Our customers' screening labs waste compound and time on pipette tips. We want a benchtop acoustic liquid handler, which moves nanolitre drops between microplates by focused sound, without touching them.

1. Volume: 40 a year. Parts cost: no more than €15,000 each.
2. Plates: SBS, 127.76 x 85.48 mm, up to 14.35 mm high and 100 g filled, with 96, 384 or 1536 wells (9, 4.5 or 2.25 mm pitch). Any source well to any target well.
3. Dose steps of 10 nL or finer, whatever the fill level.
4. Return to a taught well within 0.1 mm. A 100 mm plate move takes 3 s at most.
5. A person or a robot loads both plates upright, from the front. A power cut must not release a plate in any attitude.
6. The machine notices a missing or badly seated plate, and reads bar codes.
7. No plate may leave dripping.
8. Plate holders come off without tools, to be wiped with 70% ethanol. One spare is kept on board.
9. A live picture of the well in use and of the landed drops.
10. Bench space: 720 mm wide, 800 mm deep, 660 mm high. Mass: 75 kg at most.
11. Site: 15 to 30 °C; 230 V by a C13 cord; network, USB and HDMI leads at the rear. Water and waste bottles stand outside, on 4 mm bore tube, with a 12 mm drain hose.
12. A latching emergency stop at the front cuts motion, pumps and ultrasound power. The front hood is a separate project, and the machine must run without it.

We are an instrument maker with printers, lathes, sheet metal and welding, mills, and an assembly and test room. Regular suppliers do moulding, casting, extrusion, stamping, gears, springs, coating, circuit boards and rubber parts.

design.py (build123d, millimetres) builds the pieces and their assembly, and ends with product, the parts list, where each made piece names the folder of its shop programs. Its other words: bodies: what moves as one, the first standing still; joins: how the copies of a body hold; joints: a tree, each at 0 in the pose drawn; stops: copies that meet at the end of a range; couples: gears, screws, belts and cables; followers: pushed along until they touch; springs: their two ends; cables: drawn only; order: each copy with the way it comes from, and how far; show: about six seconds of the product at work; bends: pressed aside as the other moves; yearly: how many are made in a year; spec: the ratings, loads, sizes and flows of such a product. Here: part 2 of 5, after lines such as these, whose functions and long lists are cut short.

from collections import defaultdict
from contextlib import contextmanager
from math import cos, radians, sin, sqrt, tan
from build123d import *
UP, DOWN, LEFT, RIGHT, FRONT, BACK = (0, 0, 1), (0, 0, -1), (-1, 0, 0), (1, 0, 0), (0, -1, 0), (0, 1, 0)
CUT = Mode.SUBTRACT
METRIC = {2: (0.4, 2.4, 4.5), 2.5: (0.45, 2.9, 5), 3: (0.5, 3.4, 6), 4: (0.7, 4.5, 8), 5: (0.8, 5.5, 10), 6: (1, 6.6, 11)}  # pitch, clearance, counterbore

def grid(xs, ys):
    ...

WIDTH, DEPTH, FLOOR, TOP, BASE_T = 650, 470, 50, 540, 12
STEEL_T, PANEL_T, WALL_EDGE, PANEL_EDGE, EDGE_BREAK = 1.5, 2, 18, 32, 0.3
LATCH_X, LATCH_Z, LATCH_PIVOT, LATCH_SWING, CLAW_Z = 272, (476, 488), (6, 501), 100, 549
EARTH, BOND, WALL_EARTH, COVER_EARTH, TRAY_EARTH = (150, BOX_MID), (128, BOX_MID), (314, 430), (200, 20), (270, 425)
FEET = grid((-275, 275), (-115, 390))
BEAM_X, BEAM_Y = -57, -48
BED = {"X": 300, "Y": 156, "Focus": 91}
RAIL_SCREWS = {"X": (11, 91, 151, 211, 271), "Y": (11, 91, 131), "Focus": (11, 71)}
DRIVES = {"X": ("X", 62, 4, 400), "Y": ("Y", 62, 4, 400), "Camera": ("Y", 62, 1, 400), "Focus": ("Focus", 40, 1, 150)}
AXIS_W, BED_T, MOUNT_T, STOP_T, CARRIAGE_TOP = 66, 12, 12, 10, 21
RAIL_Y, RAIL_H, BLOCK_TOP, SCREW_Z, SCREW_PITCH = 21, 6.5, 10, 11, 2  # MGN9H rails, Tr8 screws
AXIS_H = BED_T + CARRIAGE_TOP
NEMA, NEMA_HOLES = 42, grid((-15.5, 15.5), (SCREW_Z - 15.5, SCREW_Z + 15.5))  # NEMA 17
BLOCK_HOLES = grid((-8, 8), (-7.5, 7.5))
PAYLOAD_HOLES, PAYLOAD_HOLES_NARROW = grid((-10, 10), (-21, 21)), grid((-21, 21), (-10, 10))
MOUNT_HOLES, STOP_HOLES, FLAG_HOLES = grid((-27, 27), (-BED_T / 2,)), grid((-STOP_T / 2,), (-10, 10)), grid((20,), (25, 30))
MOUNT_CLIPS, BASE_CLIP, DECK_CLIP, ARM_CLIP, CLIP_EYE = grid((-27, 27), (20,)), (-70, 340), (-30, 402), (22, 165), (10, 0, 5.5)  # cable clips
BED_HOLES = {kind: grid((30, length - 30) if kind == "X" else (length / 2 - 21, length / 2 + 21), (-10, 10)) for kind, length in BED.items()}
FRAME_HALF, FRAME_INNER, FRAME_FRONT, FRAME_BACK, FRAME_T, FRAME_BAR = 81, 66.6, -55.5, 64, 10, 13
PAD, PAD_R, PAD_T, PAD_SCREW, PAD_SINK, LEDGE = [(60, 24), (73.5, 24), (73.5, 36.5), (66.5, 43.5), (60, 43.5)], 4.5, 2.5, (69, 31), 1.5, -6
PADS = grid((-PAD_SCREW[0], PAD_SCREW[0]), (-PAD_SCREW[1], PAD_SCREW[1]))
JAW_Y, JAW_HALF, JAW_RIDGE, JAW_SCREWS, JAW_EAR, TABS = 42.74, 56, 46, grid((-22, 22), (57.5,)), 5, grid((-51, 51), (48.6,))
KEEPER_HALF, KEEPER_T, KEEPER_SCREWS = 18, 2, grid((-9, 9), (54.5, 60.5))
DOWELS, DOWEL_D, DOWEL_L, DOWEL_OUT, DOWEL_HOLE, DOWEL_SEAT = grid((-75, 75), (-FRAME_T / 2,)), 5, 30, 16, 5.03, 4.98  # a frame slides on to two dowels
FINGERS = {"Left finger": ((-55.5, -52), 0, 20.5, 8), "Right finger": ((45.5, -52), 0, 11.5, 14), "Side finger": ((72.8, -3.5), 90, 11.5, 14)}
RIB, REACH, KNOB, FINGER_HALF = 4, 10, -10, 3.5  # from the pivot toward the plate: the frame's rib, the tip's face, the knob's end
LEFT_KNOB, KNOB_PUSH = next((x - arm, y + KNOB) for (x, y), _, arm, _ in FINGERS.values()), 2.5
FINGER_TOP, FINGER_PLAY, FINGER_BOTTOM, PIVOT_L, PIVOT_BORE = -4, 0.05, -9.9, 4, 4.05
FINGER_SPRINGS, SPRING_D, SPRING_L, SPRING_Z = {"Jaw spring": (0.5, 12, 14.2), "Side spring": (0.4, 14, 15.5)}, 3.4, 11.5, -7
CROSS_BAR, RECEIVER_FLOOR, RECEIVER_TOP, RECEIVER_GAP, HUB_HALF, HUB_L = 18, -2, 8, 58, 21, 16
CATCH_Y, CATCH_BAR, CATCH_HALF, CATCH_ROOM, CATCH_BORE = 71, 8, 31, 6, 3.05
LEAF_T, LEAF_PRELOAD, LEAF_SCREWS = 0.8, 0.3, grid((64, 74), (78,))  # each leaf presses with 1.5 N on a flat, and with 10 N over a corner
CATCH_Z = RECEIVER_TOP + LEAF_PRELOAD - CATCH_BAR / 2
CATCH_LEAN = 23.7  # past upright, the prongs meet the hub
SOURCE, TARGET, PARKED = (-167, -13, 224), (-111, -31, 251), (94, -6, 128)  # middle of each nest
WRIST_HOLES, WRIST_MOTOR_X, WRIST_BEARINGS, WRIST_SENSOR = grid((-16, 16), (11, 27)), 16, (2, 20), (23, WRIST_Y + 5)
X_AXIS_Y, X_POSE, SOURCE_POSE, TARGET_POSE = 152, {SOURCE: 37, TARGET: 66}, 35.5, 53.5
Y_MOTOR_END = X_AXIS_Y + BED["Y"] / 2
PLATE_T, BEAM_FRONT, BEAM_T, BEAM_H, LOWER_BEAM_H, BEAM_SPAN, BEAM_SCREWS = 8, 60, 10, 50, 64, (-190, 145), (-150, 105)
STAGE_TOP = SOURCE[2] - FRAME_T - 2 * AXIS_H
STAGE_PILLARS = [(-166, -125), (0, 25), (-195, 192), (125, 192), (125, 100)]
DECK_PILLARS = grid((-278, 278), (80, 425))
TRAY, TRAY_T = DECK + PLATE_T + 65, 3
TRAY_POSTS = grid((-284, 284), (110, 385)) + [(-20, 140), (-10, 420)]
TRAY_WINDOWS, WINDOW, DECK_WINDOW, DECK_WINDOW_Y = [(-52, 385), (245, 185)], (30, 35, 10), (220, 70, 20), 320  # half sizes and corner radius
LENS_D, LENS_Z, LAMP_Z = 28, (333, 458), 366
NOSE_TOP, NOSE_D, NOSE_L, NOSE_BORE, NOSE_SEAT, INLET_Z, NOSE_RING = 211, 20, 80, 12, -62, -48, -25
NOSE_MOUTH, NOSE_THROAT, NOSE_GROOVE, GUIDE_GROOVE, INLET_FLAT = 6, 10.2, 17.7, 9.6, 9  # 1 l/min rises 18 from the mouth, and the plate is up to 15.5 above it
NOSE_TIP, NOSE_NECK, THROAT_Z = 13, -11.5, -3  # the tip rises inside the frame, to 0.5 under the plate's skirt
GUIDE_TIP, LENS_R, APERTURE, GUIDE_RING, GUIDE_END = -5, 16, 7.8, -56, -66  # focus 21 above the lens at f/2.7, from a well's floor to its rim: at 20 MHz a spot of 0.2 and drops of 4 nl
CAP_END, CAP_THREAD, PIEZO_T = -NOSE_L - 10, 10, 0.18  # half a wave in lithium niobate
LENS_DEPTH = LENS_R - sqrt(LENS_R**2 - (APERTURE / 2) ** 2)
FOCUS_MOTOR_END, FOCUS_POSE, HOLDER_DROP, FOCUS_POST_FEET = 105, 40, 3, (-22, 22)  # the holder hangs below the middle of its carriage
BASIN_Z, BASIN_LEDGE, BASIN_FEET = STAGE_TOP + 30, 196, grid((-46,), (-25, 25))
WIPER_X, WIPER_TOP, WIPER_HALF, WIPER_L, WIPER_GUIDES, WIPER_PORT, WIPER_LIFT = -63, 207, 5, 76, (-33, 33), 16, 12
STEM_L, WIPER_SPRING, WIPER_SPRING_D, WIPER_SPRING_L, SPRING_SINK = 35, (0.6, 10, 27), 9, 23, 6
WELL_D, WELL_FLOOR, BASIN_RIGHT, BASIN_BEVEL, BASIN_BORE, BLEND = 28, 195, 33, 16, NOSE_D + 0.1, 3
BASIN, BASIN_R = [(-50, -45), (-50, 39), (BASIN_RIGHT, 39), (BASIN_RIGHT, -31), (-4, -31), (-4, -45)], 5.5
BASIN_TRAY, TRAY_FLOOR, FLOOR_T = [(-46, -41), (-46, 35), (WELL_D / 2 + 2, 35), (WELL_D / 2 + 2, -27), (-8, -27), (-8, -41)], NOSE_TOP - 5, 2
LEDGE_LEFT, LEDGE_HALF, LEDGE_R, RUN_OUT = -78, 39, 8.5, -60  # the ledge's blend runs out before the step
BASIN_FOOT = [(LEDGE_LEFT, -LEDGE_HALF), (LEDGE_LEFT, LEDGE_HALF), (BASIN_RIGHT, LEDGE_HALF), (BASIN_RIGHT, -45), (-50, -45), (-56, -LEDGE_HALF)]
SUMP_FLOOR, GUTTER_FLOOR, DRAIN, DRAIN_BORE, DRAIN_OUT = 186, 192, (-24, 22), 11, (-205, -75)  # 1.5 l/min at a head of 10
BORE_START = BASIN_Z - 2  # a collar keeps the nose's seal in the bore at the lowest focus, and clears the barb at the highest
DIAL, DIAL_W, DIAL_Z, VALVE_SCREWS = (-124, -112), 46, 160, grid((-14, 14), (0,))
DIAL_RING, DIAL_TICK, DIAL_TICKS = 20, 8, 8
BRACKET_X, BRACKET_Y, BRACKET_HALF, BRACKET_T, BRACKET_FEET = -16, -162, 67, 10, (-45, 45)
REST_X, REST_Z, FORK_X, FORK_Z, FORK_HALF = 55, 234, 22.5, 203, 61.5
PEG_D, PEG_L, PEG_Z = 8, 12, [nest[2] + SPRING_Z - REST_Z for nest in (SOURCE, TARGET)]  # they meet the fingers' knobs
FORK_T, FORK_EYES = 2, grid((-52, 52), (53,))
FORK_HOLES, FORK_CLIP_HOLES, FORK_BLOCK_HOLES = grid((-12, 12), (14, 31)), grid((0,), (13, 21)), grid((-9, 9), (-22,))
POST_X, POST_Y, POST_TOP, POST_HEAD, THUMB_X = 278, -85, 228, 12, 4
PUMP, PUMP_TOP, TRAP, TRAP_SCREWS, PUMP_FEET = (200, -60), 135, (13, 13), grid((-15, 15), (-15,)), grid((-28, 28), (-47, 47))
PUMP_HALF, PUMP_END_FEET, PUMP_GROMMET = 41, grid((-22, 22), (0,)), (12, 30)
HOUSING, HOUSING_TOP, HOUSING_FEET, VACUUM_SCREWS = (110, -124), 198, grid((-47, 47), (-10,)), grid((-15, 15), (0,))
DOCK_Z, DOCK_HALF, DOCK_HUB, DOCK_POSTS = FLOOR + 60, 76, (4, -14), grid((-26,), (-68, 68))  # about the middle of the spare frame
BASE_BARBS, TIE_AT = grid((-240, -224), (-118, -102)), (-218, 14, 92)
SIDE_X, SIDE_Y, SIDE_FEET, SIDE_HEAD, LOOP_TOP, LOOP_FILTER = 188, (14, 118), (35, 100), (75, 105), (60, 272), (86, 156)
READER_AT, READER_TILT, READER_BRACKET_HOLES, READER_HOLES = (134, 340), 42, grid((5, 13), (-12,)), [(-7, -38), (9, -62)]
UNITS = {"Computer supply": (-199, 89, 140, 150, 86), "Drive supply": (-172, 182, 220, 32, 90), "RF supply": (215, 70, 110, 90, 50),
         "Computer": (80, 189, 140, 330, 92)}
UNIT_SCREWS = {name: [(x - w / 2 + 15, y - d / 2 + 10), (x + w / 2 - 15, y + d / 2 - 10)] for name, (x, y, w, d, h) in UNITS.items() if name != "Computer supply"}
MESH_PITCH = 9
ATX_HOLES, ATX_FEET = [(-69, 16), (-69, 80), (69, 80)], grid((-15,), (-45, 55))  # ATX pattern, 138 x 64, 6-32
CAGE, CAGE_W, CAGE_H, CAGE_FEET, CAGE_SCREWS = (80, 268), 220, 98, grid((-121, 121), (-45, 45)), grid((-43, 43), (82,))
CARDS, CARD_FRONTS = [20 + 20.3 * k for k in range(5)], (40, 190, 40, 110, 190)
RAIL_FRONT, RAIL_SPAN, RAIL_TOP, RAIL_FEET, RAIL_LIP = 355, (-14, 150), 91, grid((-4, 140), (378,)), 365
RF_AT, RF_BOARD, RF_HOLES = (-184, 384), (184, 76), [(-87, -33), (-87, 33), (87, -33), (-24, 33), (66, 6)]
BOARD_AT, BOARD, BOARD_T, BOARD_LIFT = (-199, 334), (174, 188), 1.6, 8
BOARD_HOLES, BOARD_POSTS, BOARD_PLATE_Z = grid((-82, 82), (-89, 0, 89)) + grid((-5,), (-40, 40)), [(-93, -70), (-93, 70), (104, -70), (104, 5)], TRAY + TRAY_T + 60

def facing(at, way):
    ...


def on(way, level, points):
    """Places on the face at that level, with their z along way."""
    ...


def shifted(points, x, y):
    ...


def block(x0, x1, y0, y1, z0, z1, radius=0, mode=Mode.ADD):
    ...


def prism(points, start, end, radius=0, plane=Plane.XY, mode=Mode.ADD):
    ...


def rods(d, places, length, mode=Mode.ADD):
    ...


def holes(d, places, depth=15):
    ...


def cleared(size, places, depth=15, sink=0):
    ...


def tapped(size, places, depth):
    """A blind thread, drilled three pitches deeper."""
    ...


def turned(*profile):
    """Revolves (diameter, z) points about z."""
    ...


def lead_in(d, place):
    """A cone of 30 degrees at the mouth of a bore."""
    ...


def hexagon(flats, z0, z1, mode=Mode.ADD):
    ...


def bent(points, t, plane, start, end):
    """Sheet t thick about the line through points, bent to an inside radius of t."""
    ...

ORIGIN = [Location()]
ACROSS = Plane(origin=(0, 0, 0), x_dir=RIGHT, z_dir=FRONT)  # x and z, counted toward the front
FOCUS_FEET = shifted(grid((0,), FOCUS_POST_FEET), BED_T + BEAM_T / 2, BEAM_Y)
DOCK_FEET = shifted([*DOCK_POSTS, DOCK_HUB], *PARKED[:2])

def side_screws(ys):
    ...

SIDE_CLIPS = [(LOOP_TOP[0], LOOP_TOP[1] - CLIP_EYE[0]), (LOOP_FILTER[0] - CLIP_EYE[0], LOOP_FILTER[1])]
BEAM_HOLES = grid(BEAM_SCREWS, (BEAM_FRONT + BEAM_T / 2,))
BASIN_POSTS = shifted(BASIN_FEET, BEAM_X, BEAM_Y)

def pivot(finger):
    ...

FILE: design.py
# Acoustic head
FOCUS_Z = FOCUS_MOTOR_END + FOCUS_POSE - HOLDER_DROP
HOLDER_REACH = -CARRIAGE_TOP - BEAM_X


def make_focus_post():
    with BuildPart() as part:
        block(BED_T, BED_T + BEAM_T, -AXIS_W / 2, AXIS_W / 2, 0, 128)
        holes(4, on(RIGHT, BED_T, [(y, FOCUS_MOTOR_END + x - FLOOR) for x, y in BED_HOLES["Focus"]]))
        holes(3, on(RIGHT, BED_T, grid((-26, 26), (116,))))
        tapped(5, on(UP, 0, grid((BED_T + BEAM_T / 2,), FOCUS_POST_FEET)), 10)
    return part.part


def make_nose_holder():
    """Its origin lies on the beam; the carriage is to the right."""
    with BuildPart() as part:
        block(HOLDER_REACH - 10, HOLDER_REACH, -28, 28, -15, 15 + HOLDER_DROP)
        block(-18, HOLDER_REACH, -17.5, 17.5, -15, 15, 6)
        holes(13, on(UP, -15, grid((HOLDER_REACH - 16.5,), (-17.5, 17.5))), 30)
        holes(NOSE_D, [Pos(Z=-15)], 30)
        holes(4, on(RIGHT, -18, grid((0,), (-3, 9))), 18)
        cleared(4, on(LEFT, HOLDER_REACH, [(y, x + HOLDER_DROP) for x, y in PAYLOAD_HOLES]), 10)
    return part.part


def make_nose():
    """A polymer, so that no metal forms a cell with the waveguide in the water."""
    d = NOSE_D - 0.02
    with BuildPart() as part:
        turned((NOSE_MOUTH, 0), (NOSE_TIP - 4, 0), (NOSE_TIP, -2), (NOSE_TIP, NOSE_NECK + 4), (d, NOSE_NECK), (d, NOSE_RING + 1), (NOSE_GROOVE, NOSE_RING + 1), (NOSE_GROOVE, NOSE_RING - 1), (d, NOSE_RING - 1), (d, -NOSE_L),  # O-ring 17x1.5
               (16, -NOSE_L), (16, -NOSE_L + 9), (15, -NOSE_L + 9), (15, NOSE_SEAT), (NOSE_BORE + 1, NOSE_SEAT), (NOSE_BORE, NOSE_SEAT + 1), (NOSE_BORE, NOSE_NECK),  # M16x1 for the cap
               (NOSE_THROAT, NOSE_NECK + 0.5), (NOSE_THROAT, THROAT_Z), (NOSE_MOUTH, THROAT_Z + 0.3 * (NOSE_THROAT - NOSE_MOUTH)))
        block(-NOSE_D, -INLET_FLAT, -6, 6, INLET_Z - 5, INLET_Z + 5, mode=CUT)  # seat of the barb's seal
        holes(5, on(RIGHT, -NOSE_D / 2, [(0, INLET_Z)]), NOSE_D / 2)
    return part.part


def make_waveguide():
    """The concave tip focuses the sound; water rises round the stem. The back face is lapped bare after anodising: it carries the disc's return to the cap."""
    d = NOSE_BORE - 0.08
    with BuildPart() as part:
        turned((0, GUIDE_TIP), (9, GUIDE_TIP), (9, -50), (d, -52), (d, GUIDE_RING + 1), (GUIDE_GROOVE, GUIDE_RING + 1), (GUIDE_GROOVE, GUIDE_RING - 1), (d, GUIDE_RING - 1),  # O-ring 9x1.5
               (d, NOSE_SEAT), (14.5, NOSE_SEAT), (14.5, GUIDE_END), (0, GUIDE_END))
        with Locations((0, 0, GUIDE_TIP + LENS_R - LENS_DEPTH)):
            Sphere(LENS_R, mode=CUT)
    return part.part


def make_nose_cap():
    """Presses the waveguide on its seat, grounds it, and takes the coaxial feed-through; its rim is knurled."""
    with BuildPart() as part:
        turned((9, GUIDE_END), (14, GUIDE_END), (14, -NOSE_L + 7), (16, -NOSE_L + 6), (16, -NOSE_L - 1), (14, -NOSE_L - 1), (14, -NOSE_L - 4), (19, -NOSE_L - 4), (19, CAP_END), (9, CAP_END))
        holes(10, [Pos(Z=CAP_END)], CAP_THREAD)  # M10x1
    return part.part


def make_basin():
    """Tray, well and the wiper's gutter drain into a sump; the lowest rim is the gutter's, away from the focus drive."""
    with BuildPart() as part:
        block(LEDGE_LEFT, -30, -LEDGE_HALF, LEDGE_HALF, BASIN_Z, BASIN_LEDGE, LEDGE_R)
        fillet(part.edges().group_by(Axis.Z)[-1], BLEND)
        with BuildPart():
            prism(BASIN_FOOT, BASIN_Z, BASIN_LEDGE, LEDGE_R)
            split(bisect_by=Plane.YZ.offset(RUN_OUT))
        with BuildPart(mode=Mode.PRIVATE) as cutter:
            Cylinder(BLEND + 0.5, BLEND, arc_size=180, rotation=(0, 0, -90), align=None)
            Torus(BLEND + 0.5, BLEND, mode=CUT)
        with Locations(*[(RUN_OUT, side * (LEDGE_HALF + 0.5), BASIN_LEDGE - BLEND) for side in (-1, 1)]):
            add(cutter.part, mode=CUT)
        prism(BASIN, BASIN_Z, NOSE_TOP, BASIN_R)
        fillet(part.edges().group_by(Axis.Z)[-1], BLEND)
        prism(BASIN_TRAY, TRAY_FLOOR, NOSE_TOP, 4.5, mode=CUT)
        prism([(BASIN_RIGHT - BASIN_BEVEL, NOSE_TOP), (BASIN_RIGHT, NOSE_TOP - BASIN_BEVEL), (BASIN_RIGHT, NOSE_TOP)], -50, 50, plane=ACROSS, mode=CUT)
        holes(WELL_D, [Pos(Z=WELL_FLOOR)], 20)
        block(-WELL_D / 2, WELL_D / 2, 0, 20, WELL_FLOOR, NOSE_TOP, mode=CUT)  # spillway, sump and gutter
        block(-36, WELL_D / 2, 12, 32, SUMP_FLOOR, NOSE_TOP, 4.5, CUT)
        block(WIPER_X - 11.4, WIPER_X + 11.4, -28, 28, GUTTER_FLOOR, BASIN_LEDGE, 3.5, CUT)
        block(-56, -28, 12, 19, GUTTER_FLOOR, NOSE_TOP, 2.2, CUT)
        block(WIPER_X - 7, WIPER_X + 7, -7, WIPER_PORT + 7, GUTTER_FLOOR, BASIN_LEDGE, 6.5)
        rods(WELL_D, [Pos(Z=BORE_START)], BASIN_Z - BORE_START)
        holes(BASIN_BORE, [Pos(Z=BORE_START)], 30)
        lead_in(BASIN_BORE, Pos(Z=BORE_START))
        holes(16, on(UP, BASIN_Z, [DRAIN]), SUMP_FLOOR - BASIN_Z)  # M16x1
        tapped(4, on(UP, BASIN_Z, BASIN_FEET), 9.5)
        holes(4.2, on(UP, BASIN_Z, grid((WIPER_X,), WIPER_GUIDES)), 30)
        holes(11, on(UP, BASIN_Z, [(WIPER_X, WIPER_PORT)]), 30)
        holes(7.5, on(UP, BASIN_Z, [(WIPER_X, 0)]), 30)
        holes(WIPER_SPRING_D + 1, on(UP, BASIN_Z, [(WIPER_X, 0)]), SPRING_SINK)
    return part.part


def make_basin_floor():
    """Lies in the tray over the sump, and lifts out for cleaning."""
    with BuildPart() as part:
        with BuildSketch() as plan:
            Polygon(*BASIN_TRAY[::-1], align=None)
            fillet(plan.vertices(), 4.5)
            offset(amount=-0.2)
            Circle(WELL_D / 2 - 1, mode=CUT)
        extrude(amount=FLOOR_T)
    return part.part


def make_wiper():
    """A solenoid lifts it into the frame, to 0.5 under the plate's skirt; its slot sucks off the water that hangs there."""
    height = WIPER_TOP - BASIN_LEDGE
    with BuildPart() as part:
        block(-WIPER_HALF, WIPER_HALF, -WIPER_L / 2, WIPER_L / 2, 0, height, WIPER_HALF - 1)
        fillet(part.edges().group_by(Axis.Z)[-1], BLEND)
        block(-1.5, 1.5, -34, 34, height - 1.2, height, 1.4, CUT)
        tapped(3, on(UP, 0, grid((0,), (0, *WIPER_GUIDES))), 6.8)
        for d, depth in ((5, 4), (4.2, 6), (2.8, height)):
            holes(d, [Pos(Y=WIPER_PORT)], depth)
    return part.part


# The front bay
def make_dial_plate():
    with BuildPart() as part:
        block(-DIAL_W / 2, DIAL_W / 2, -DIAL_W / 2, DIAL_W / 2, 0, 2, 1)
        holes(10.5, ORIGIN)
        with BuildSketch(Plane.XY.offset(2)):
            Circle(DIAL_RING + 0.1)
            Circle(DIAL_RING - 0.1, mode=CUT)
            with PolarLocations(DIAL_RING - DIAL_TICK / 2, DIAL_TICKS):
                Rectangle(DIAL_TICK, 0.2)
        extrude(amount=-0.3, mode=CUT)
    return part.part


def make_dial_knob():
    with BuildPart() as part:
        turned((6, 0), (20, 0), (20, 13), (18, 14), (0, 14), (0, 10), (6, 10))
        holes(4, on(RIGHT, -10, [(0, 5)]), 10)
    return part.part


def make_bracket():
    """Lies on its back face: y is the height over the base."""
    half, top = BRACKET_HALF, 202
    with BuildPart() as part:
        prism([(-half, 0), (half, 0), (half, top), (44, top), (27, top - 17), (-27, top - 17), (-44, top), (-half, top)], -BRACKET_T, 0)
        cleared(4, on(DOWN, 0, grid((-REST_X, REST_X), (REST_Z - FLOOR,)) + shifted(FORK_BLOCK_HOLES, FORK_X, FORK_Z - FLOOR)))
        holes(PEG_D + 0.5, on(DOWN, 0, shifted(grid((-REST_X, REST_X), PEG_Z), 0, REST_Z - FLOOR)))
        tapped(5, on(BACK, 0, grid(BRACKET_FEET, (-BRACKET_T / 2,))), 10)
    return part.part


def make_rest():
    """Its pegs reach through the bracket, and open the front fingers of a frame that drives up to them."""
    with BuildPart() as part:
        block(-12, 12, -26, 26, 0, 16, 1.5)
        rods(PEG_D, on(DOWN, 0, grid((0,), PEG_Z)), PEG_L)
        holes(4, ORIGIN, 16)
    return part.part


def make_fork_block():
    with BuildPart() as part:
        block(-17, 17, 0, 38, -30, 0)
        tapped(3, on(DOWN, 0, FORK_HOLES + FORK_CLIP_HOLES), 7)
        tapped(4, on(BACK, 0, FORK_BLOCK_HOLES), 12)
    return part.part


def make_fork():
    """Fibre heads look up through its tips: the left finds the source plate, the right the target."""
    t, tip = FORK_T, FORK_HALF - FORK_T / 2
    half = [(18, 8), (50, 45), (FORK_HALF, 45), (FORK_HALF, 61), (42, 61), (20, 40)]
    with BuildPart() as part:
        bent([(-tip, 9), (-tip, t / 2), (tip, t / 2), (tip, 9)], t, ACROSS, -70, 0)
        prism(half + [(-x, y) for x, y in half[::-1]], 0, 10, mode=Mode.INTERSECT)
        cleared(3, on(UP, 0, FORK_HOLES + FORK_CLIP_HOLES))
        holes(2.5, on(UP, 0, FORK_EYES))
    return part.part


def make_fork_clip():
    with BuildPart() as part:
        block(-7, 7, 8, 26, 0, 5, 1)
        cleared(3, on(UP, 0, FORK_CLIP_HOLES))
    return part.part


def make_post():
    height = POST_TOP - FLOOR
    with BuildPart() as part:
        block(-14, 14, -11, 11, 0, height)
        tapped(5, ORIGIN, 10)
        tapped(5, on(DOWN, height, [(THUMB_X, 0)]), 14)
    return part.part


def make_post_head():
    with BuildPart() as part:
        block(-15, 15, -12, 12, 0, POST_HEAD, 1.5)
        cleared(5, on(UP, 0, [(THUMB_X, 0)]))
        holes(2.5, on(UP, 0, [(-10.5, 0)]))
    return part.part


def make_pump_box():
    t, top = PANEL_T, PUMP_TOP - FLOOR - PANEL_T / 2
    with BuildPart() as part:
        bent([(-54, t / 2), (-36, t / 2), (-36, top), (36, top), (36, t / 2), (54, t / 2)], t, Plane.YZ, -PUMP_HALF, PUMP_HALF)
        cleared(4, on(UP, 0, PUMP_FEET), t)
        cleared(3, on(UP, top - t, shifted(TRAP_SCREWS, *TRAP)))
        holes(20, on(UP, top - t, [TRAP]))
    return part.part


def make_pump_ends():
    """Stands inside the pump box, and closes its two sides."""
    t, top, half = PANEL_T, PUMP_TOP - FLOOR - PANEL_T - 0.2, PUMP_HALF - PANEL_T / 2
    with BuildPart() as part:
        bent([(-half, top), (-half, t / 2), (half, t / 2), (half, top)], t, ACROSS, -34.8, 34.8)
        chamfer(part.edges().filter_by(Axis.X).group_by(Axis.Z)[-1], 2)
        cleared(4, on(UP, 0, PUMP_END_FEET), t)
        holes(20, on(RIGHT, -PUMP_HALF, [PUMP_GROMMET]), t)
    return part.part


def make_housing():
    """Covers the vacuum pump."""
    height = HOUSING_TOP - FLOOR
    with BuildPart() as part:
        block(-40, 40, -33, 33, 0, height)
        fillet(part.edges().filter_by(Axis.Z).group_by(Axis.X)[-1], 12)
        offset(amount=-2.5, openings=part.faces().sort_by(Axis.Z)[0])
        for x, y in HOUSING_FEET:
            block(x * 0.83, x * 1.15, y - 7, y + 7, 0, 4)
        cleared(4, on(UP, 0, HOUSING_FEET))
        block(-25, 20, 25, 35, 0, 35, mode=CUT)
    return part.part


def make_dock():
    """The spare frame lies loose on its two wings, between a tongue and a rib."""
    seat = PARKED[2] - FRAME_T - DOCK_Z
    lobes = [([(-23, 16), (4, 11), (13, 0), (26, -4), (27, -31), (-19, -29)], 11, 2.5),  # hub
             ([(-62, 10), (-52, 25), (-39, 22), (-29, 0), (-12, -4), (-14, -20), (-50, -18)], 7, 2),  # nose
             ([(-42, 78), (-42, 31), (-24, 27), (-14, 4), (29, 0), (34, 50), (34, 78)], 4, 1.5),  # back wing
             ([(-42, -78), (34, -78), (34, -56), (20, -46), (20, -20), (0, -20), (0, -46), (-42, -54)], 4, 1.5)]  # front wing
    with BuildPart() as part:
        for outline, height, blend in lobes:
            with BuildPart() as lobe:
                prism(outline, 0, height, 6)
                fillet(lobe.edges().group_by(Axis.Z)[-1], blend)
        for side in (-1, 1):
            block(-36, 28, side * 54, side * DOCK_HALF, 0, seat, 3)
        block(-15.5, 19.5, 56, FRAME_INNER - 0.5, 0, seat + 2, 3.5)
        block(21, 27, -59.5, -55, 0, seat + 2, 2)
        cleared(4, on(DOWN, seat, DOCK_POSTS), sink=4.5)
        cleared(4, on(UP, 0, [DOCK_HUB]))
        holes(15, on(UP, seat - 4.5, [DOCK_HUB]))
    return part.part


def make_reader_bracket():
    t = PANEL_T
    with BuildPart() as part:
        bent([(-76, -t / 2), (-t / 2, -t / 2), (-t / 2, -18)], t, Plane.YZ, -17, 18)
        cleared(3, on(FRONT, 0, READER_BRACKET_HOLES) + on(DOWN, 0, READER_HOLES), t)
    return part.part


# Electronics
BOARD_FEET = shifted(BOARD_POSTS, *BOARD_AT)
ATX_FACE = (UNITS["Computer supply"][0] - UNITS["Computer supply"][2] / 2, UNITS["Computer supply"][1])
TRAY_NUTS = shifted(CAGE_FEET, *CAGE) + shifted(ATX_FEET, *ATX_FACE) + RAIL_FEET


def make_tray():
    with BuildPart() as part:
        prism([(-300, 14), (-106, 14), (-106, 92), (6, 92), (6, 14), (300, 14), (300, 446), (-300, 446)], 0, TRAY_T, 5)
        for x, y in TRAY_WINDOWS:
            block(x - WINDOW[0], x + WINDOW[0], y - WINDOW[1], y + WINDOW[1], 0, TRAY_T, WINDOW[2], CUT)
        holes(4, on(UP, 0, [TRAY_EARTH]))
        cleared(4, on(UP, 0, TRAY_POSTS + BOARD_FEET + sum(UNIT_SCREWS.values(), [])))
        holes(5.4, on(UP, 0, TRAY_NUTS))
        holes(4.2, on(UP, 0, shifted(RF_HOLES, *RF_AT)))
    return part.part


def make_window_edging(w, d, r, t):
    with BuildPart() as part:
        block(-w - 3, w + 3, -d - 3, d + 3, -1, t + 1, r + 3)
        block(-w - 4, w + 4, -d - 4, d + 4, 0, t, mode=CUT)
        block(-w, w, -d, d, 0, t, r)
        block(-w + 1, w - 1, -d + 1, d - 1, -1, t + 1, r - 1, CUT)
        block(-0.5, 0.5, 0, d + 4, -1, t + 1, mode=CUT)  # the strip's ends meet here
    return part.part


def make_supply_bracket():
    t = PANEL_T
    with BuildPart() as part:
        bent([(-26, t / 2), (-t / 2, t / 2), (-t / 2, 86)], t, ACROSS, -75, 75)
        prism(grid((-61,), (12, 72)) + grid((61,), (72, 12)), -t, 0, 4, Plane.YZ, CUT)
        holes(4, on(LEFT, 0, ATX_HOLES), t)
        cleared(4, on(UP, 0, ATX_FEET), t)
        holes(9, on(UP, 0, shifted(TRAY_POSTS[:1], -ATX_FACE[0], -ATX_FACE[1])), t)
    return part.part


def make_cage():
    """The cover over the cards; its flanges lie outside the two sides."""
    t, half = PANEL_T, CAGE_W / 2 + PANEL_T
    with BuildPart() as part:
        bent([(-half, CAGE_H - 26), (-half, CAGE_H), (half, CAGE_H), (half, CAGE_H - 26)], t, ACROSS, -63, 63)
        cleared(4, on(RIGHT, -CAGE_W, CAGE_SCREWS), 2 * CAGE_W)
    return part.part


def make_cage_side():
    t, half = PANEL_T, CAGE_W / 2
    with BuildPart() as part:
        bent([(half, CAGE_H - 2 * t), (half, t / 2), (half + 19, t / 2)], t, ACROSS, -68, 68)
        cleared(4, on(UP, 0, CAGE_FEET), t)
        holes(5.4, on(RIGHT, half - t, CAGE_SCREWS))
    return part.part


def make_card_rail():
    """The cards' brackets are screwed to its lip, and their sockets look through its slots."""
    t, y = PANEL_T, RAIL_FRONT + PANEL_T / 2
    with BuildPart() as part:
        bent([(y + 29, t / 2), (y, t / 2), (y, RAIL_TOP - t / 2), (y + 16, RAIL_TOP - t / 2)], t, Plane.YZ, *RAIL_SPAN)
        with BuildSketch(ACROSS.offset(-y - t)), Locations(*grid(CARDS, (RAIL_TOP / 2,))):
            RectangleRounded(14, 68, 2)
        extrude(amount=2 * t, mode=CUT)
        cleared(4, on(UP, 0, RAIL_FEET), t)
        holes(4.2, on(DOWN, RAIL_TOP, grid(CARDS, (RAIL_LIP,))), t)
    return part.part


def make_board_plate():
    with BuildPart() as part:
        block(-100, 112, -98, 100, 0, PANEL_T, 4)
        cleared(4, on(UP, 0, BOARD_POSTS))
        holes(4.2, on(UP, 0, BOARD_HOLES))
    return part.part


def make_board(size=BOARD, screws=BOARD_HOLES):
    with BuildPart() as part:
        block(-size[0] / 2, size[0] / 2, -size[1] / 2, size[1] / 2, 0, BOARD_T)
        holes(3.2, on(UP, 0, screws))
    return part.part


# Bought parts
def unit(blocks=(), pins=(), bores=(), profile=(), pockets=()):
    """The outside of a bought part."""
    with BuildPart() as part:
        if profile:
            turned(*profile)
        for sizes in blocks:
            block(*sizes)
        for sizes in pins:
            rods(*sizes)
        for sizes in bores:
            holes(*sizes)
        for sizes in pockets:
            block(*sizes, mode=CUT)
    return part.part


def tube(bore, d, z0, z1):
    return unit(profile=[(bore, z0), (d, z0), (d, z1), (bore, z1)])


def make_screw(name):
    kind, size = name.split(" screw M")
    d, length = map(float, size.split("x"))
    head, key = {2.5: (4.5, 2), 3: (5.5, 2.5), 4: (7, 3), 5: (8.5, 4)}[d]
    top = {"Cap": [(head, 0), (head, 0.9 * d), (0.9 * head, d), (0, d)], "Set": [(0, 0)],
           "Button": [(1.9 * d, 0), (1.9 * d, 0.1 * d), (1.5 * d, 0.35 * d), (0.8 * d, 0.55 * d), (0, 0.55 * d)]}[kind]
    with BuildPart() as part:
        turned((0, -length), (0.8 * d, -length), (d, 0.1 * d - length), (d, 0), *top)
        hexagon(key if kind == "Cap" else d / 2, top[-1][1] - d / 2, top[-1][1], CUT)
    return part.part


def make_hex(flats, length, bore, depth, stud=0, stud_length=0):
    """A nut, or a standoff with a stud below."""
    with BuildPart() as part:
        hexagon(flats, 0, length)
        holes(bore, on(DOWN, length, [(0, 0)]), depth)
        if stud:
            rods(stud, on(DOWN, 0, [(0, 0)]), stud_length)
    return part.part


def make_dowel(d, length):
    return unit(profile=[(0, 0), (d, 0), (d, length - 1), (d - 0.6, length), (0, length)])


def make_ring(bore, cord):
    with BuildPart() as part:
        Torus((bore + cord) / 2, cord / 2)
    return part.part


def make_rail(kind):
    length = RAIL_SCREWS[kind][-1] + 10
    places = on(DOWN, RAIL_H, grid(range(11, length, 20), (0,)))
    return unit([(1, length, -4.5, 4.5, 0, RAIL_H)], bores=[(3.5, places), (6, places, 3.5)])


def make_motor(drive):
    """Its face is z = 0."""
    with BuildPart() as part:
        block(-NEMA / 2, NEMA / 2, -NEMA / 2, NEMA / 2, -DRIVES[drive][1], 0)
        chamfer(part.edges().filter_by(Axis.Z), 3)
        rods(22, ORIGIN, 2)
        holes(3, on(DOWN, 0, shifted(NEMA_HOLES, 0, -SCREW_Z)), 5)
    return part.part


def make_atx_supply():
    *_, w, d, h = UNITS["Computer supply"]
    with BuildPart() as part:
        block(-w / 2, w / 2, -d / 2, d / 2, 0, h)
        with BuildSketch(Plane.XY.offset(h)):
            RegularPolygon(64, 8, major_radius=False, rotation=22.5)
        extrude(amount=-26, mode=CUT)
        rods(42, [Pos(Z=h - 26)], 27.5)
        with Locations((0, 0, h - 13)), PolarLocations(40, 7):
            Box(44, 30, 1.5, rotation=(35, 0, 0))
        with BuildSketch(Plane.XY.offset(h)):  # the wire guard
            for r in range(62, 25, -6):
                Circle(r)
                Circle(r - 1.6, mode=CUT)
            with PolarLocations(48, 4, 45), Locations((0, -2.5), (0, 2.5)):
                Rectangle(56, 1.6)
        extrude(amount=1.5)
        rods(8, on(UP, h, grid((-53, 53), (-53, 53))), 3)
        holes(*unit_threads("Computer supply"), 7)
    return part.part


def make_mesh_supply(name, hole):
    """A perforated case over a transformer and capacitors; the long one has its terminals on top."""
    *_, w, d, h = UNITS[name]
    terminals, rows = 48 * (d < h), (h - 20) // MESH_PITCH
    with BuildPart() as part:
        block(-w / 2, w / 2, -d / 2, d / 2, 0, h)
        block(1 - w / 2, w / 2 - 1, 1 - d / 2, d / 2 - 1, 10, h - 1, mode=CUT)
        block(-w / 3, -w / 10, 5 - d / 2, d / 2 - 5, 10, 0.7 * h, 2)
        rods(18, on(UP, 10, grid((w / 10, w / 4), (0,))), h / 2)
        for x in range(9, terminals, 15):
            block(w / 2 - x - 6, w / 2 - x + 6, -12, -4, h, h + 5)
        holes(*unit_threads(name), 7)
        with BuildSketch(Plane.XY.offset(h - 1)), Locations((-terminals / 2, 0)), GridLocations(MESH_PITCH, MESH_PITCH, (w - terminals) // MESH_PITCH - 1, (d - 4) // MESH_PITCH):
            add(hole)
        with BuildSketch(ACROSS.offset(-d / 2), ACROSS.offset(d / 2 - 1)), Locations((0, h - 4 - rows * MESH_PITCH / 2)), GridLocations(MESH_PITCH, MESH_PITCH, w // MESH_PITCH - 1, rows):
            add(hole)
        extrude(amount=1, mode=CUT, clean=False)
    return part.part


def make_computer():
    x, y, w, d, h = UNITS["Computer"]
    with BuildPart() as part:
        block(-w / 2, w / 2, -d / 2, d / 2, 0, 10)
        for card, front in shifted(zip(CARDS, CARD_FRONTS), -x, -y):
            block(card - 1, card + 1, front, d / 2, 10, h - 2)
            for chip in range(int(front) + 12, int(d / 2) - 25, 30):
                block(card - 6, card, chip, chip + 18, h - 30, h - 10)
            block(card - 9, card + 9, d / 2 - 1, d / 2, 10, h)
            block(card - 9, card + 9, d / 2 - 1, RAIL_LIP - y + 5, RAIL_TOP, h)
            cleared(3, [Pos(card, RAIL_LIP - y, RAIL_TOP)])
        holes(*unit_threads("Computer"), 7)
    return part.part


def unit_threads(name):
    x, y, w, *_ = UNITS[name]
    return (4, on(UP, 0, shifted(UNIT_SCREWS[name], -x, -y))) if name in UNIT_SCREWS else (3.5, on(RIGHT, -w / 2, ATX_HOLES))


def make_lead_nut():
    return unit(profile=[(8, -12), (12, -12), (12, 0), (15, 0), (15, 4), (8, 4)])


def make_shoulder_screw(length, thread, head, head_t):
    return unit(profile=[(0, -length - thread), (3, -length - thread), (3, -length), (3.98, -length), (3.98, 0), (head, 0), (head, head_t), (0, head_t)])


def make_spring(d, wire, length):
    return tube(d - 2 * wire, d, 0, length)


def make_clip():
    eye = on(BACK, -4, [CLIP_EYE[::2]])
    return unit([(-4, CLIP_EYE[0], -4, 4, 0, 1.5)], [(11, eye, 8)], [(3.4, ORIGIN), (9, eye, 8)])


def make_socket():
    return unit(profile=[(0, -32), (20, -32), (20, -12), (22, -12), (22, 0), (28, 0), (28, 3), (0, 3)], pockets=[(-7, 7, -4.5, 4.5, -10, 3)])


def make_rail_block():
    return unit([(-20, 20, -10, 10, 2, BLOCK_TOP)], bores=[(3, BLOCK_THREADS, 3)], pockets=[(-20, 20, -4.55, 4.55, 0, RAIL_H + 0.05)])


def make_lens():
    low, top = LENS_Z
    rings = [(d, z + dz) for z in (low + 14, low + 48, top - 28, top - 12) for d, dz in ((LENS_D, 0), (LENS_D - 2, 0), (LENS_D - 2, 1), (LENS_D, 1))]
    return unit(pins=[(20, on(RIGHT, 0, [(0, LAMP_Z)]), 30), (17, on(RIGHT, 0, [(0, LAMP_Z)]), 53), (4, on(FRONT, 0, [(47, LAMP_Z)]), 14), (11, on(FRONT, -13, [(47, LAMP_Z)]), 6)],
                bores=[(10, [LAMP_PORT[0] * SINK[0]], 6)], profile=[(0, low + 3), (22, low + 3), (22, low), (LENS_D, low), *rings, (LENS_D, top), (25.4, top), (25.4, top + 4), (0, top + 4)])

def make_trap():
    """A clear bowl on a threaded stem, with its outlet low down and a vent in its cap."""
    return unit(pins=[(4.6, on(BACK, 14, [(0, 8)]), 11)], bores=[(3, on(BACK, 0, [(0, 8)]), 25)],
                profile=[(3, -8), (10, -8), (10, 0), (33, 0), (35, 1), (35, 20), (31, 22), (31, 50), (29, 51), (29, 60), (26, 62), (9, 62), (9, 65), (0, 65), (0, 58), (25, 58), (25, 4), (3, 4)])


def make_latch_hook():
    knuckle, claw = on(RIGHT, -6.9, [LATCH_PIVOT]), CLAW_Z + 1.2
    with BuildPart() as part:
        bent([LATCH_PIVOT, (10, 515), (9, 530), (1.2, 544), (1.2, claw), (-4, claw)], 1, Plane.YZ, -5.5, 5.5)
        rods(6, knuckle, 13.8)
        holes(3.1, knuckle, 13.8)
    return part.part


def make_thumbscrew():
    with BuildPart() as part:
        turned((0, -36), (5, -36), (5, 0), (20, 0), (20, 5), (17, 6), (0, 6))
        holes(5, PolarLocations(11.5, 8).locations, 6)
    return part.part


def thread(male, d, pitch, start, end):
    return {"male": male, "d": d, "pitch": pitch, "from": list(start), "to": list(end)}


def threads(d, places, depth, male=False, pitch=None):
    return [thread(male, d, pitch or METRIC[d][0], p.position, (p * Pos(Z=depth)).position) for p in places]


def bought(name, finish, grams, *listed, material="stainless steel 304", **words):
    return {"bought": name, "finish": finish, "material": material, "grams": grams, "threads": sum(listed, []), **words}


SINK = on(DOWN, 0, [(0, 0)])
BLOCK_THREADS = on(DOWN, BLOCK_TOP, BLOCK_HOLES)
UNC_32 = 0.794  # 32 threads an inch
WRIST_MOTOR_HOLES = grid((-WRIST_MOTOR_X, WRIST_MOTOR_X), (0,))
PLUG_PINS, PLUG_Z = grid((-9, 9), (0,)), LENS_Z[1] + 34
LAMP_PORT = on(RIGHT, 53, [(0, LAMP_Z)])

# Assembly: each step fits copies, and notes their body and the way they come.
# Lead nuts, set screws and the screws of all that moves go in with threadlocker, which no join names
PLACES, BODIES, ORDER, JOINS = defaultdict(list), defaultdict(list, frame=[]), [], []
JOINTS, STOPS, COUPLES, FOLLOWERS, SPRINGS, BENDS, EARTHS, WORK, EYES = [], [], [], [], [], [], [], [], {}


def along(place, way):
    return [round(v, 6) + 0 for v in (place * Pos(way)).position - place.position]


def fit(piece, *places, way=UP, travel=60, body="frame", join=None):
    """way is counted in the piece's own axes; join: the copy that it is joined to, and how."""
    names = [f"{piece}-{len(PLACES[piece]) + k + 1}" for k in range(len(places))]
    PLACES[piece] += places
    BODIES[body] += names
    ORDER.append({"put": names, "from": along(places[0], way), "travel": travel})
    if join:
        JOINS.extend([name, *join] for name in names)
    return names[0]


def together():
    """The last two steps are one bought unit."""
    ORDER[-2]["put"] += ORDER.pop()["put"]


def screws(name, places, base=Location(), body="frame"):
    kind, size = name.split()
    return fit(f"{kind} screw {size}", *[base * p for p in places], body=body, travel=float(size.split("x")[1]) + 6)


@contextmanager
def aside(name, way=UP, travel=600):
    """What is fitted inside is built on the bench, and goes in as one."""
    start = len(ORDER)
    yield
    ORDER[start:] = [{"group": name, "steps": ORDER[start:]}, {"put": ["@" + name], "from": list(way), "travel": travel}]


def joint(name, kind, base, place, way, span, **words):
    JOINTS.append({"name": name, "type": kind, "on": base, "moves": name, "at": list(place.position), "axis": along(place, way), "range": list(span), **words})


def earth(panel, place, t):
    """A clinch stud, masked from the coat, for an earth lead."""
    fit("Earth stud", place, way=DOWN, join=(panel, "press"))
    fit("Toothed washer", place * Pos(Z=t))
    fit("Nut M4", place * Pos(Z=t + 0.5))
    EARTHS.append((*(place * Pos(Z=10)).position, along(place, DOWN)))


def clip(name, place, body="frame"):
    """Holds the leads at one end of a moving loop."""
    fit("Cable clip", place, travel=15, body=body)
    screws("Button M3x8", [Pos(Z=1.5)], place, body)
    EYES[name] = place * Pos(CLIP_EYE), body


def spring(piece, place, length, start, end, **words):
    name = fit(piece, place, **words)
    SPRINGS.append({"copy": name, "from": [start, list(place.position)], "to": [end, list((place * Pos(Z=length)).position)]})


def axis(name, drive, bed, pose, base="frame"):
    """Builds a lead screw axis on the bench; returns the place of its carriage's top. It homes softly against its motor mount."""
    kind, _, starts, torque = DRIVES[drive]
    length, here, rails = BED[kind], bed * Pos(X=pose), (-RAIL_Y, RAIL_Y)
    fit(f"{kind} bed", bed, body=base, travel=300)
    screws("Cap M4x16", on(UP, -4, BED_HOLES[kind]), bed, base)
    fit(f"{kind} rail", *[bed * Pos(Y=y) for y in rails], body=base)
    fit(f"{kind} block", *[here * Pos(Y=y) for y in rails], body=name)
    together()
    screws("Cap M3x8", on(UP, RAIL_H - 3.5, grid(RAIL_SCREWS[kind], rails)), bed, base)
    with aside(name + " carriage", along(bed, UP), 60):
        carriage = fit("Camera carriage" if drive == "Camera" else "Carriage", here, body=name)
        nut = fit("Lead nut" if starts == 1 else "Fast lead nut", here * facing((-AXIS_W / 2, 0, SCREW_Z), LEFT), body=name)
    screws("Cap M3x10", on(UP, CARRIAGE_TOP - 3.5, [p for y in rails for p in shifted(BLOCK_HOLES, 0, y)]), here, name)
    face = bed * Plane(origin=(-MOUNT_T, 0, 0), x_dir=BACK, z_dir=RIGHT).location
    with aside(name + " drive", along(bed, LEFT), length + 20):
        mount = fit("Motor mount", face, body=base)
        fit(f"{drive} motor", face * Pos(Y=SCREW_Z), way=DOWN, travel=length + 30, body=base)
        screw = fit(f"{drive} lead screw", face * Pos(Y=SCREW_Z), body=name + " motor")
        together()
        screws("Cap M3x10", on(UP, MOUNT_T - 6, NEMA_HOLES), face, base)
        if drive == "Y":
            right = max((face * Pos(p) for p in MOUNT_CLIPS), key=lambda p: p.position.X)
            clip(name, Plane(origin=right.position, x_dir=RIGHT, z_dir=BACK).location, base)
    screws("Cap M4x20", on(DOWN, 0, MOUNT_HOLES), face, base)
    stop = fit("End stop", bed * Pos(X=length), way=RIGHT, travel=20, body=base)
    screws("Cap M3x20", on(UP, 14.5, shifted(STOP_HOLES, length, 0)), bed, base)
    span = (AXIS_W / 2 - pose, length - STOP_T - AXIS_W / 2 - pose)
    joint(name + " motor", "hinge", base, face * Pos(Y=SCREW_Z), DOWN, [turn(v, drive) for v in span])
    joint(name, "slide", base, here, RIGHT, span)
    COUPLES.append({"follows": name, "drive": name + " motor", "ratio": 1 / turn(1, drive), "starts": starts, "between": [nut, screw]})
    WORK.append({"drive": name + " motor", "by": "motor", "out": name, "travel": span[1] - span[0], "newtons": 20, "rated": torque})
    STOPS.extend({"joint": name, "at": at, "between": [carriage, end]} for at, end in zip(span, (mount, stop)))
    return here * Pos(Z=CARRIAGE_TOP)


def turn(mm, drive="X"):
    return mm * 360 / (SCREW_PITCH * DRIVES[drive][2])


def plate_frame(name, place, way, tabs=True):
    """A C-frame: the side finger sets the plate against the left pads, then the two front fingers clamp it against the jaw."""
    body = "frame" if name == "spare" else name + " frame"
    with aside(name + " frame", way, DOWEL_OUT + 10):
        frame = fit("Frame", place, body=body)
        for pad in ("Left pad", "Right pad"):
            fit(pad, place, place * Rot(Z=180), body=body)
        screws("Button M2.5x6", on(DOWN, PAD_SINK - FRAME_T, PADS), place, body)
        fit("Keeper", place, body=body)
        screws("Button M2.5x6", on(UP, KEEPER_T, KEEPER_SCREWS), place, body)
        fit("Jaw", place, way=DOWN, travel=20, body=body)
        screws("Button M3x8", on(UP, -2, JAW_SCREWS), place, body)
        if tabs:
            fit("Jaw tab", *[place * Pos(at) for at in TABS], body=body)
            screws("Button M2.5x8", on(UP, 1, TABS), place, body)
        for finger, (*_, arm, angle) in FINGERS.items():
            lever, here = f"{name} {finger.lower()}", place * pivot(finger)
            with aside(lever, DOWN, 30):
                copy = fit(finger, here, body=lever)
                spring("Side spring" if finger == "Side finger" else "Jaw spring", here * facing((-arm, RIB - SPRING_L, SPRING_Z), BACK), SPRING_L, lever, body, travel=20, body=lever)
            fit("Pivot screw", here * facing((0, 0, FINGER_TOP - PIVOT_L), DOWN), travel=15, body=body)
            joint(lever, "hinge", body, here * Pos(Z=FINGER_TOP - PIVOT_L / 2), DOWN, (0, angle))
            STOPS.extend({"joint": lever, "at": at, "between": [copy, frame]} for at in (0, angle))
            if body != "frame" and finger != "Side finger":
                FOLLOWERS.append({"joint": lever, "between": [copy, "Rest block-1" if finger == "Left finger" else "Rest block-2"], "toward": -1})
    return frame


def gripper(name, piece, place, body, shut, clear=None):
    """A receiver with its catch and its frame. shut: the catch's angle from upright; clear: where the stage goes for a change of frames."""
    holder, hinge, catch = fit(piece, place, body=body), place * Pos(0, CATCH_Y, CATCH_Z), name + " catch"
    fit("Frame dowel", *[place * p for p in on(FRONT, FRAME_BACK + DOWEL_L - DOWEL_OUT, DOWELS)], body=body, join=(holder, "press"))
    frame = plate_frame(name, place, FRONT)
    copy = fit("Catch", hinge * Rot(X=shut - 90), way=UP if shut else FRONT, body=catch)
    for side in (-1, 1):
        fit("Catch pin", hinge * facing((side * FRAME_HALF, 0, 0), (-side, 0, 0)), way=DOWN, body=body, join=(holder, "press"))
        leaf = fit("Catch spring", place * Pos(Z=RECEIVER_TOP + LEAF_T / 2) * Rot(Y=90 - 90 * side), way=(0, 0, side), body=body)
        screws("Button M3x6", on(UP, RECEIVER_TOP + LEAF_T, [(side * x, y) for x, y in LEAF_SCREWS]), place, body)
        BENDS.append([leaf, copy])
    span = (-shut - CATCH_LEAN, 90 - shut)
    joint(catch, "hinge", body, hinge, RIGHT, span, holds_by=[leaf, copy], after=clear or {})
    joint(name + " frame", "slide", body, place * Pos(Y=FRAME_BACK, Z=-FRAME_T / 2), FRONT, (0, DOWEL_OUT + 1), comes_out=True, after=(clear or {}) | {catch: -shut})
    STOPS.extend([{"joint": catch, "at": span[0], "between": [copy, holder]}, {"joint": catch, "at": span[1], "between": [copy, frame.replace("Frame", "Keeper")]},
                  {"joint": name + " frame", "at": 0, "between": [frame, holder]}])


def stage(name, nest, level, pose, way):
    """An X axis that carries a Y axis, standing or hanging."""
    x_bed = Plane(origin=(nest[0] - X_POSE[nest], X_AXIS_Y, level + way[2] * BED_T), x_dir=RIGHT, z_dir=way).location
    y_bed = Plane(origin=(nest[0], Y_MOTOR_END, level + way[2] * (BED_T + AXIS_H)), x_dir=FRONT, z_dir=way).location
    axis(name + " x", "X", x_bed, X_POSE[nest])
    slide = axis(name + " y", "Y", y_bed, pose, name + " x")
    for each in JOINTS[-2:]:  # the front end of the travel is for loading
        each["after"] = {name + " x motor": turn(LOAD_X - nest[0])}
    return slide


def from_below(points, size="Cap M5x20"):
    screws(size, on(DOWN, FLOOR - BASE_T, points))


LOAD_X, LOAD_Y = BRACKET_X - REST_X - LEFT_KNOB[0], BRACKET_Y + PEG_L - LEFT_KNOB[1] - KNOB_PUSH  # the nest's middle when the pegs hold both fingers open
ON_BASE, HEAD = Pos(Z=FLOOR), Pos(BEAM_X, BEAM_Y)

fit("Base", ON_BASE)
for k, (x, y) in enumerate(FEET):
    with aside(f"foot {k + 1}", DOWN, 30):
        fit("Foot", Pos(x, y))
        fit("Foot nut", Pos(x, y, FLOOR - BASE_T - 5))
fit("Base barb", *[Pos(x, y, FLOOR) for x, y in BASE_BARBS], travel=40)
fit("Drain elbow", Pos(*DRAIN_OUT, FLOOR - BASE_T), way=DOWN)
clip("base", Pos(*BASE_CLIP, FLOOR))
fit("Stage pillar", *[Pos(x, y, FLOOR) for x, y in STAGE_PILLARS])
fit("Deck pillar", *[Pos(x, y, FLOOR) for x, y in DECK_PILLARS])
with aside("side plate"):
    fit("Side plate", *ORIGIN)
    for name, at, way in zip(("loop", "filter"), SIDE_CLIPS, (UP, BACK)):
        clip(name, Plane(origin=(SIDE_X, *at), x_dir=way, z_dir=LEFT).location)
    fit("Water filter", Pos(SIDE_X - CLIP_EYE[2], *LOOP_FILTER), join=(f"Cable clip-{len(PLACES['Cable clip'])}", "clamp"))
from_below(STAGE_PILLARS + DECK_PILLARS + side_screws(SIDE_FEET))
fit("Standoff", *[Pos(x, y, FLOOR) for x, y in DOCK_FEET])
fit("Dock", Pos(*PARKED[:2], DOCK_Z))
screws("Cap M4x10", on(UP, PARKED[2] - FRAME_T - 4.5, DOCK_FEET))

with aside("acoustic head"):
    fit("Focus post", Pos(0, BEAM_Y, FLOOR))
    fit("Matching unit", Pos(BED_T + BEAM_T, BEAM_Y, FLOOR + 116), way=RIGHT)
    screws("Cap M3x10", on(RIGHT, BED_T + BEAM_T + 3, grid((BEAM_Y - 26, BEAM_Y + 26), (FLOOR + 116,))))
    slide = axis("focus", "Focus", Plane(origin=(0, BEAM_Y, FOCUS_MOTOR_END), x_dir=UP, z_dir=LEFT).location, FOCUS_POSE)
    fit("Nose holder", HEAD * Pos(Z=FOCUS_Z), way=LEFT, body="focus")
    screws("Cap M4x16", on(UP, 10, PAYLOAD_HOLES), slide, "focus")
    nose = HEAD * Pos(Z=NOSE_TOP)
    with aside("transducer", UP, 120):
        fit("Nose", nose, body="focus")
        fit("Nose seal", nose * Pos(Z=NOSE_RING), body="focus")
        with aside("waveguide", DOWN, 100):
            fit("Waveguide", nose, body="focus")
            fit("Waveguide seal", nose * Pos(Z=GUIDE_RING), body="focus")
            fit("Piezo disc", nose * Pos(Z=GUIDE_END), way=DOWN, body="focus", join=("Waveguide-1", "glue"))  # a thin film of conductive silver epoxy
        fit("Nose cap", nose, way=DOWN, body="focus")
        fit("Feed-through", nose * Pos(Z=CAP_END), way=DOWN, body="focus")
        fit("Barb", nose * facing((-INLET_FLAT, 0, INLET_Z), LEFT), body="focus")
    screws("Set M4x8", on(LEFT, -NOSE_D / 2 - 8, grid((0,), (FOCUS_Z - 3, FOCUS_Z + 9))), HEAD, "focus")
from_below(FOCUS_FEET)

with aside("source stage"):
    fit("Stage plate", Pos(Z=STAGE_TOP))
    slide = stage("source", SOURCE, STAGE_TOP, SOURCE_POSE, UP)
    fit("Lower beam", Pos(0, BEAM_FRONT + BEAM_T / 2, STAGE_TOP))
    screws("Button M5x16", on(DOWN, STAGE_TOP - PLATE_T, BEAM_HOLES))
    solenoid = HEAD * Pos(WIPER_X, 0, STAGE_TOP - PLATE_T)
    fit("Wiper solenoid", solenoid, way=DOWN)
    fit("Wiper plunger", solenoid, body="plunger")
    together()
    joint("plunger", "slide", "frame", solenoid, UP, (0, WIPER_LIFT), after={"source y motor": turn(SOURCE[1] - BEAM_Y)})
    dial = Pos(*DIAL, DIAL_Z)
    fit("Flow valve", dial)
    fit("Valve stem", dial, body="dial")
    together()
    screws("Cap M4x16", on(DOWN, STAGE_TOP - PLATE_T, shifted(VALVE_SCREWS, *DIAL)))
    fit("Dial plate", dial)
    fit("Dial nut", dial * Pos(Z=2))
    fit("Dial knob", dial * Pos(Z=7.5), body="dial")
    screws("Set M4x6", on(LEFT, -8.2, [(0, 12.5)]), dial, "dial")
    joint("dial", "hinge", "frame", dial, UP, (-135, 135), holds_by=["Valve stem-1", "Flow valve-1"])
screws("Button M5x16", on(UP, STAGE_TOP, STAGE_PILLARS))
with aside("basin"):
    fit("Basin", HEAD)
    fit("Basin floor", HEAD * Pos(Z=TRAY_FLOOR), join=("Basin-1", "rests"))
    fit("Drain barb", HEAD * facing((*DRAIN, BASIN_Z), DOWN))
    fit("Basin standoff", *on(DOWN, BASIN_Z, BASIN_POSTS))
    wiper = HEAD * Pos(WIPER_X, 0, BASIN_LEDGE)
    with aside("wiper bar", UP, 60):
        fit("Wiper", wiper, body="wiper")
        fit("Barb", wiper * Pos(Y=WIPER_PORT) * SINK[0], body="wiper")
        fit("Wiper stem", wiper * SINK[0], body="wiper")
    fit("Wiper guide", *[wiper * p for p in on(DOWN, BASIN_Z - BASIN_LEDGE - WIPER_LIFT, grid((0,), WIPER_GUIDES))], body="wiper")
    spring("Wiper spring", wiper * Pos(Z=-STEM_L), WIPER_SPRING_L, "wiper", "frame", way=DOWN)
    fit("Drip disc", wiper * Pos(Z=-STEM_L - 1), way=DOWN, body="wiper")  # roofs the solenoid's nose
    FOLLOWERS.append({"joint": "wiper", "between": [screws("Button M3x6", on(DOWN, -STEM_L - 1, [(0, 0)]), wiper, "wiper"), "Wiper plunger-1"], "toward": -1})
screws("Cap M4x16", on(DOWN, STAGE_TOP - PLATE_T, BASIN_POSTS))  # tightened once the nose has centred the basin
joint("wiper", "slide", "frame", wiper, UP, (0, WIPER_LIFT), after={"source y motor": turn(SOURCE[1] - BEAM_Y)})
WORK.append({"drive": "plunger", "by": "motor", "out": "wiper", "travel": WIPER_LIFT, "newtons": 1, "rated": 7})  # the solenoid starts with 2.5 N against 1.2, and ends with 7
STOPS.extend({"joint": "wiper", "at": at, "between": [copy, "Basin-1"]} for at, copy in ((0, "Wiper-1"), (WIPER_LIFT, "Wiper guide-1")))

CHANGE_PLACE = {"source x motor": turn(200)}  # out from under the target frame
with aside("source gripper"):
    gripper("source", "Source arm", Pos(SOURCE), "source y", 90, CHANGE_PLACE)
screws("Cap M4x16", on(UP, FRAME_T + RECEIVER_FLOOR, PAYLOAD_HOLES), slide, "source y")
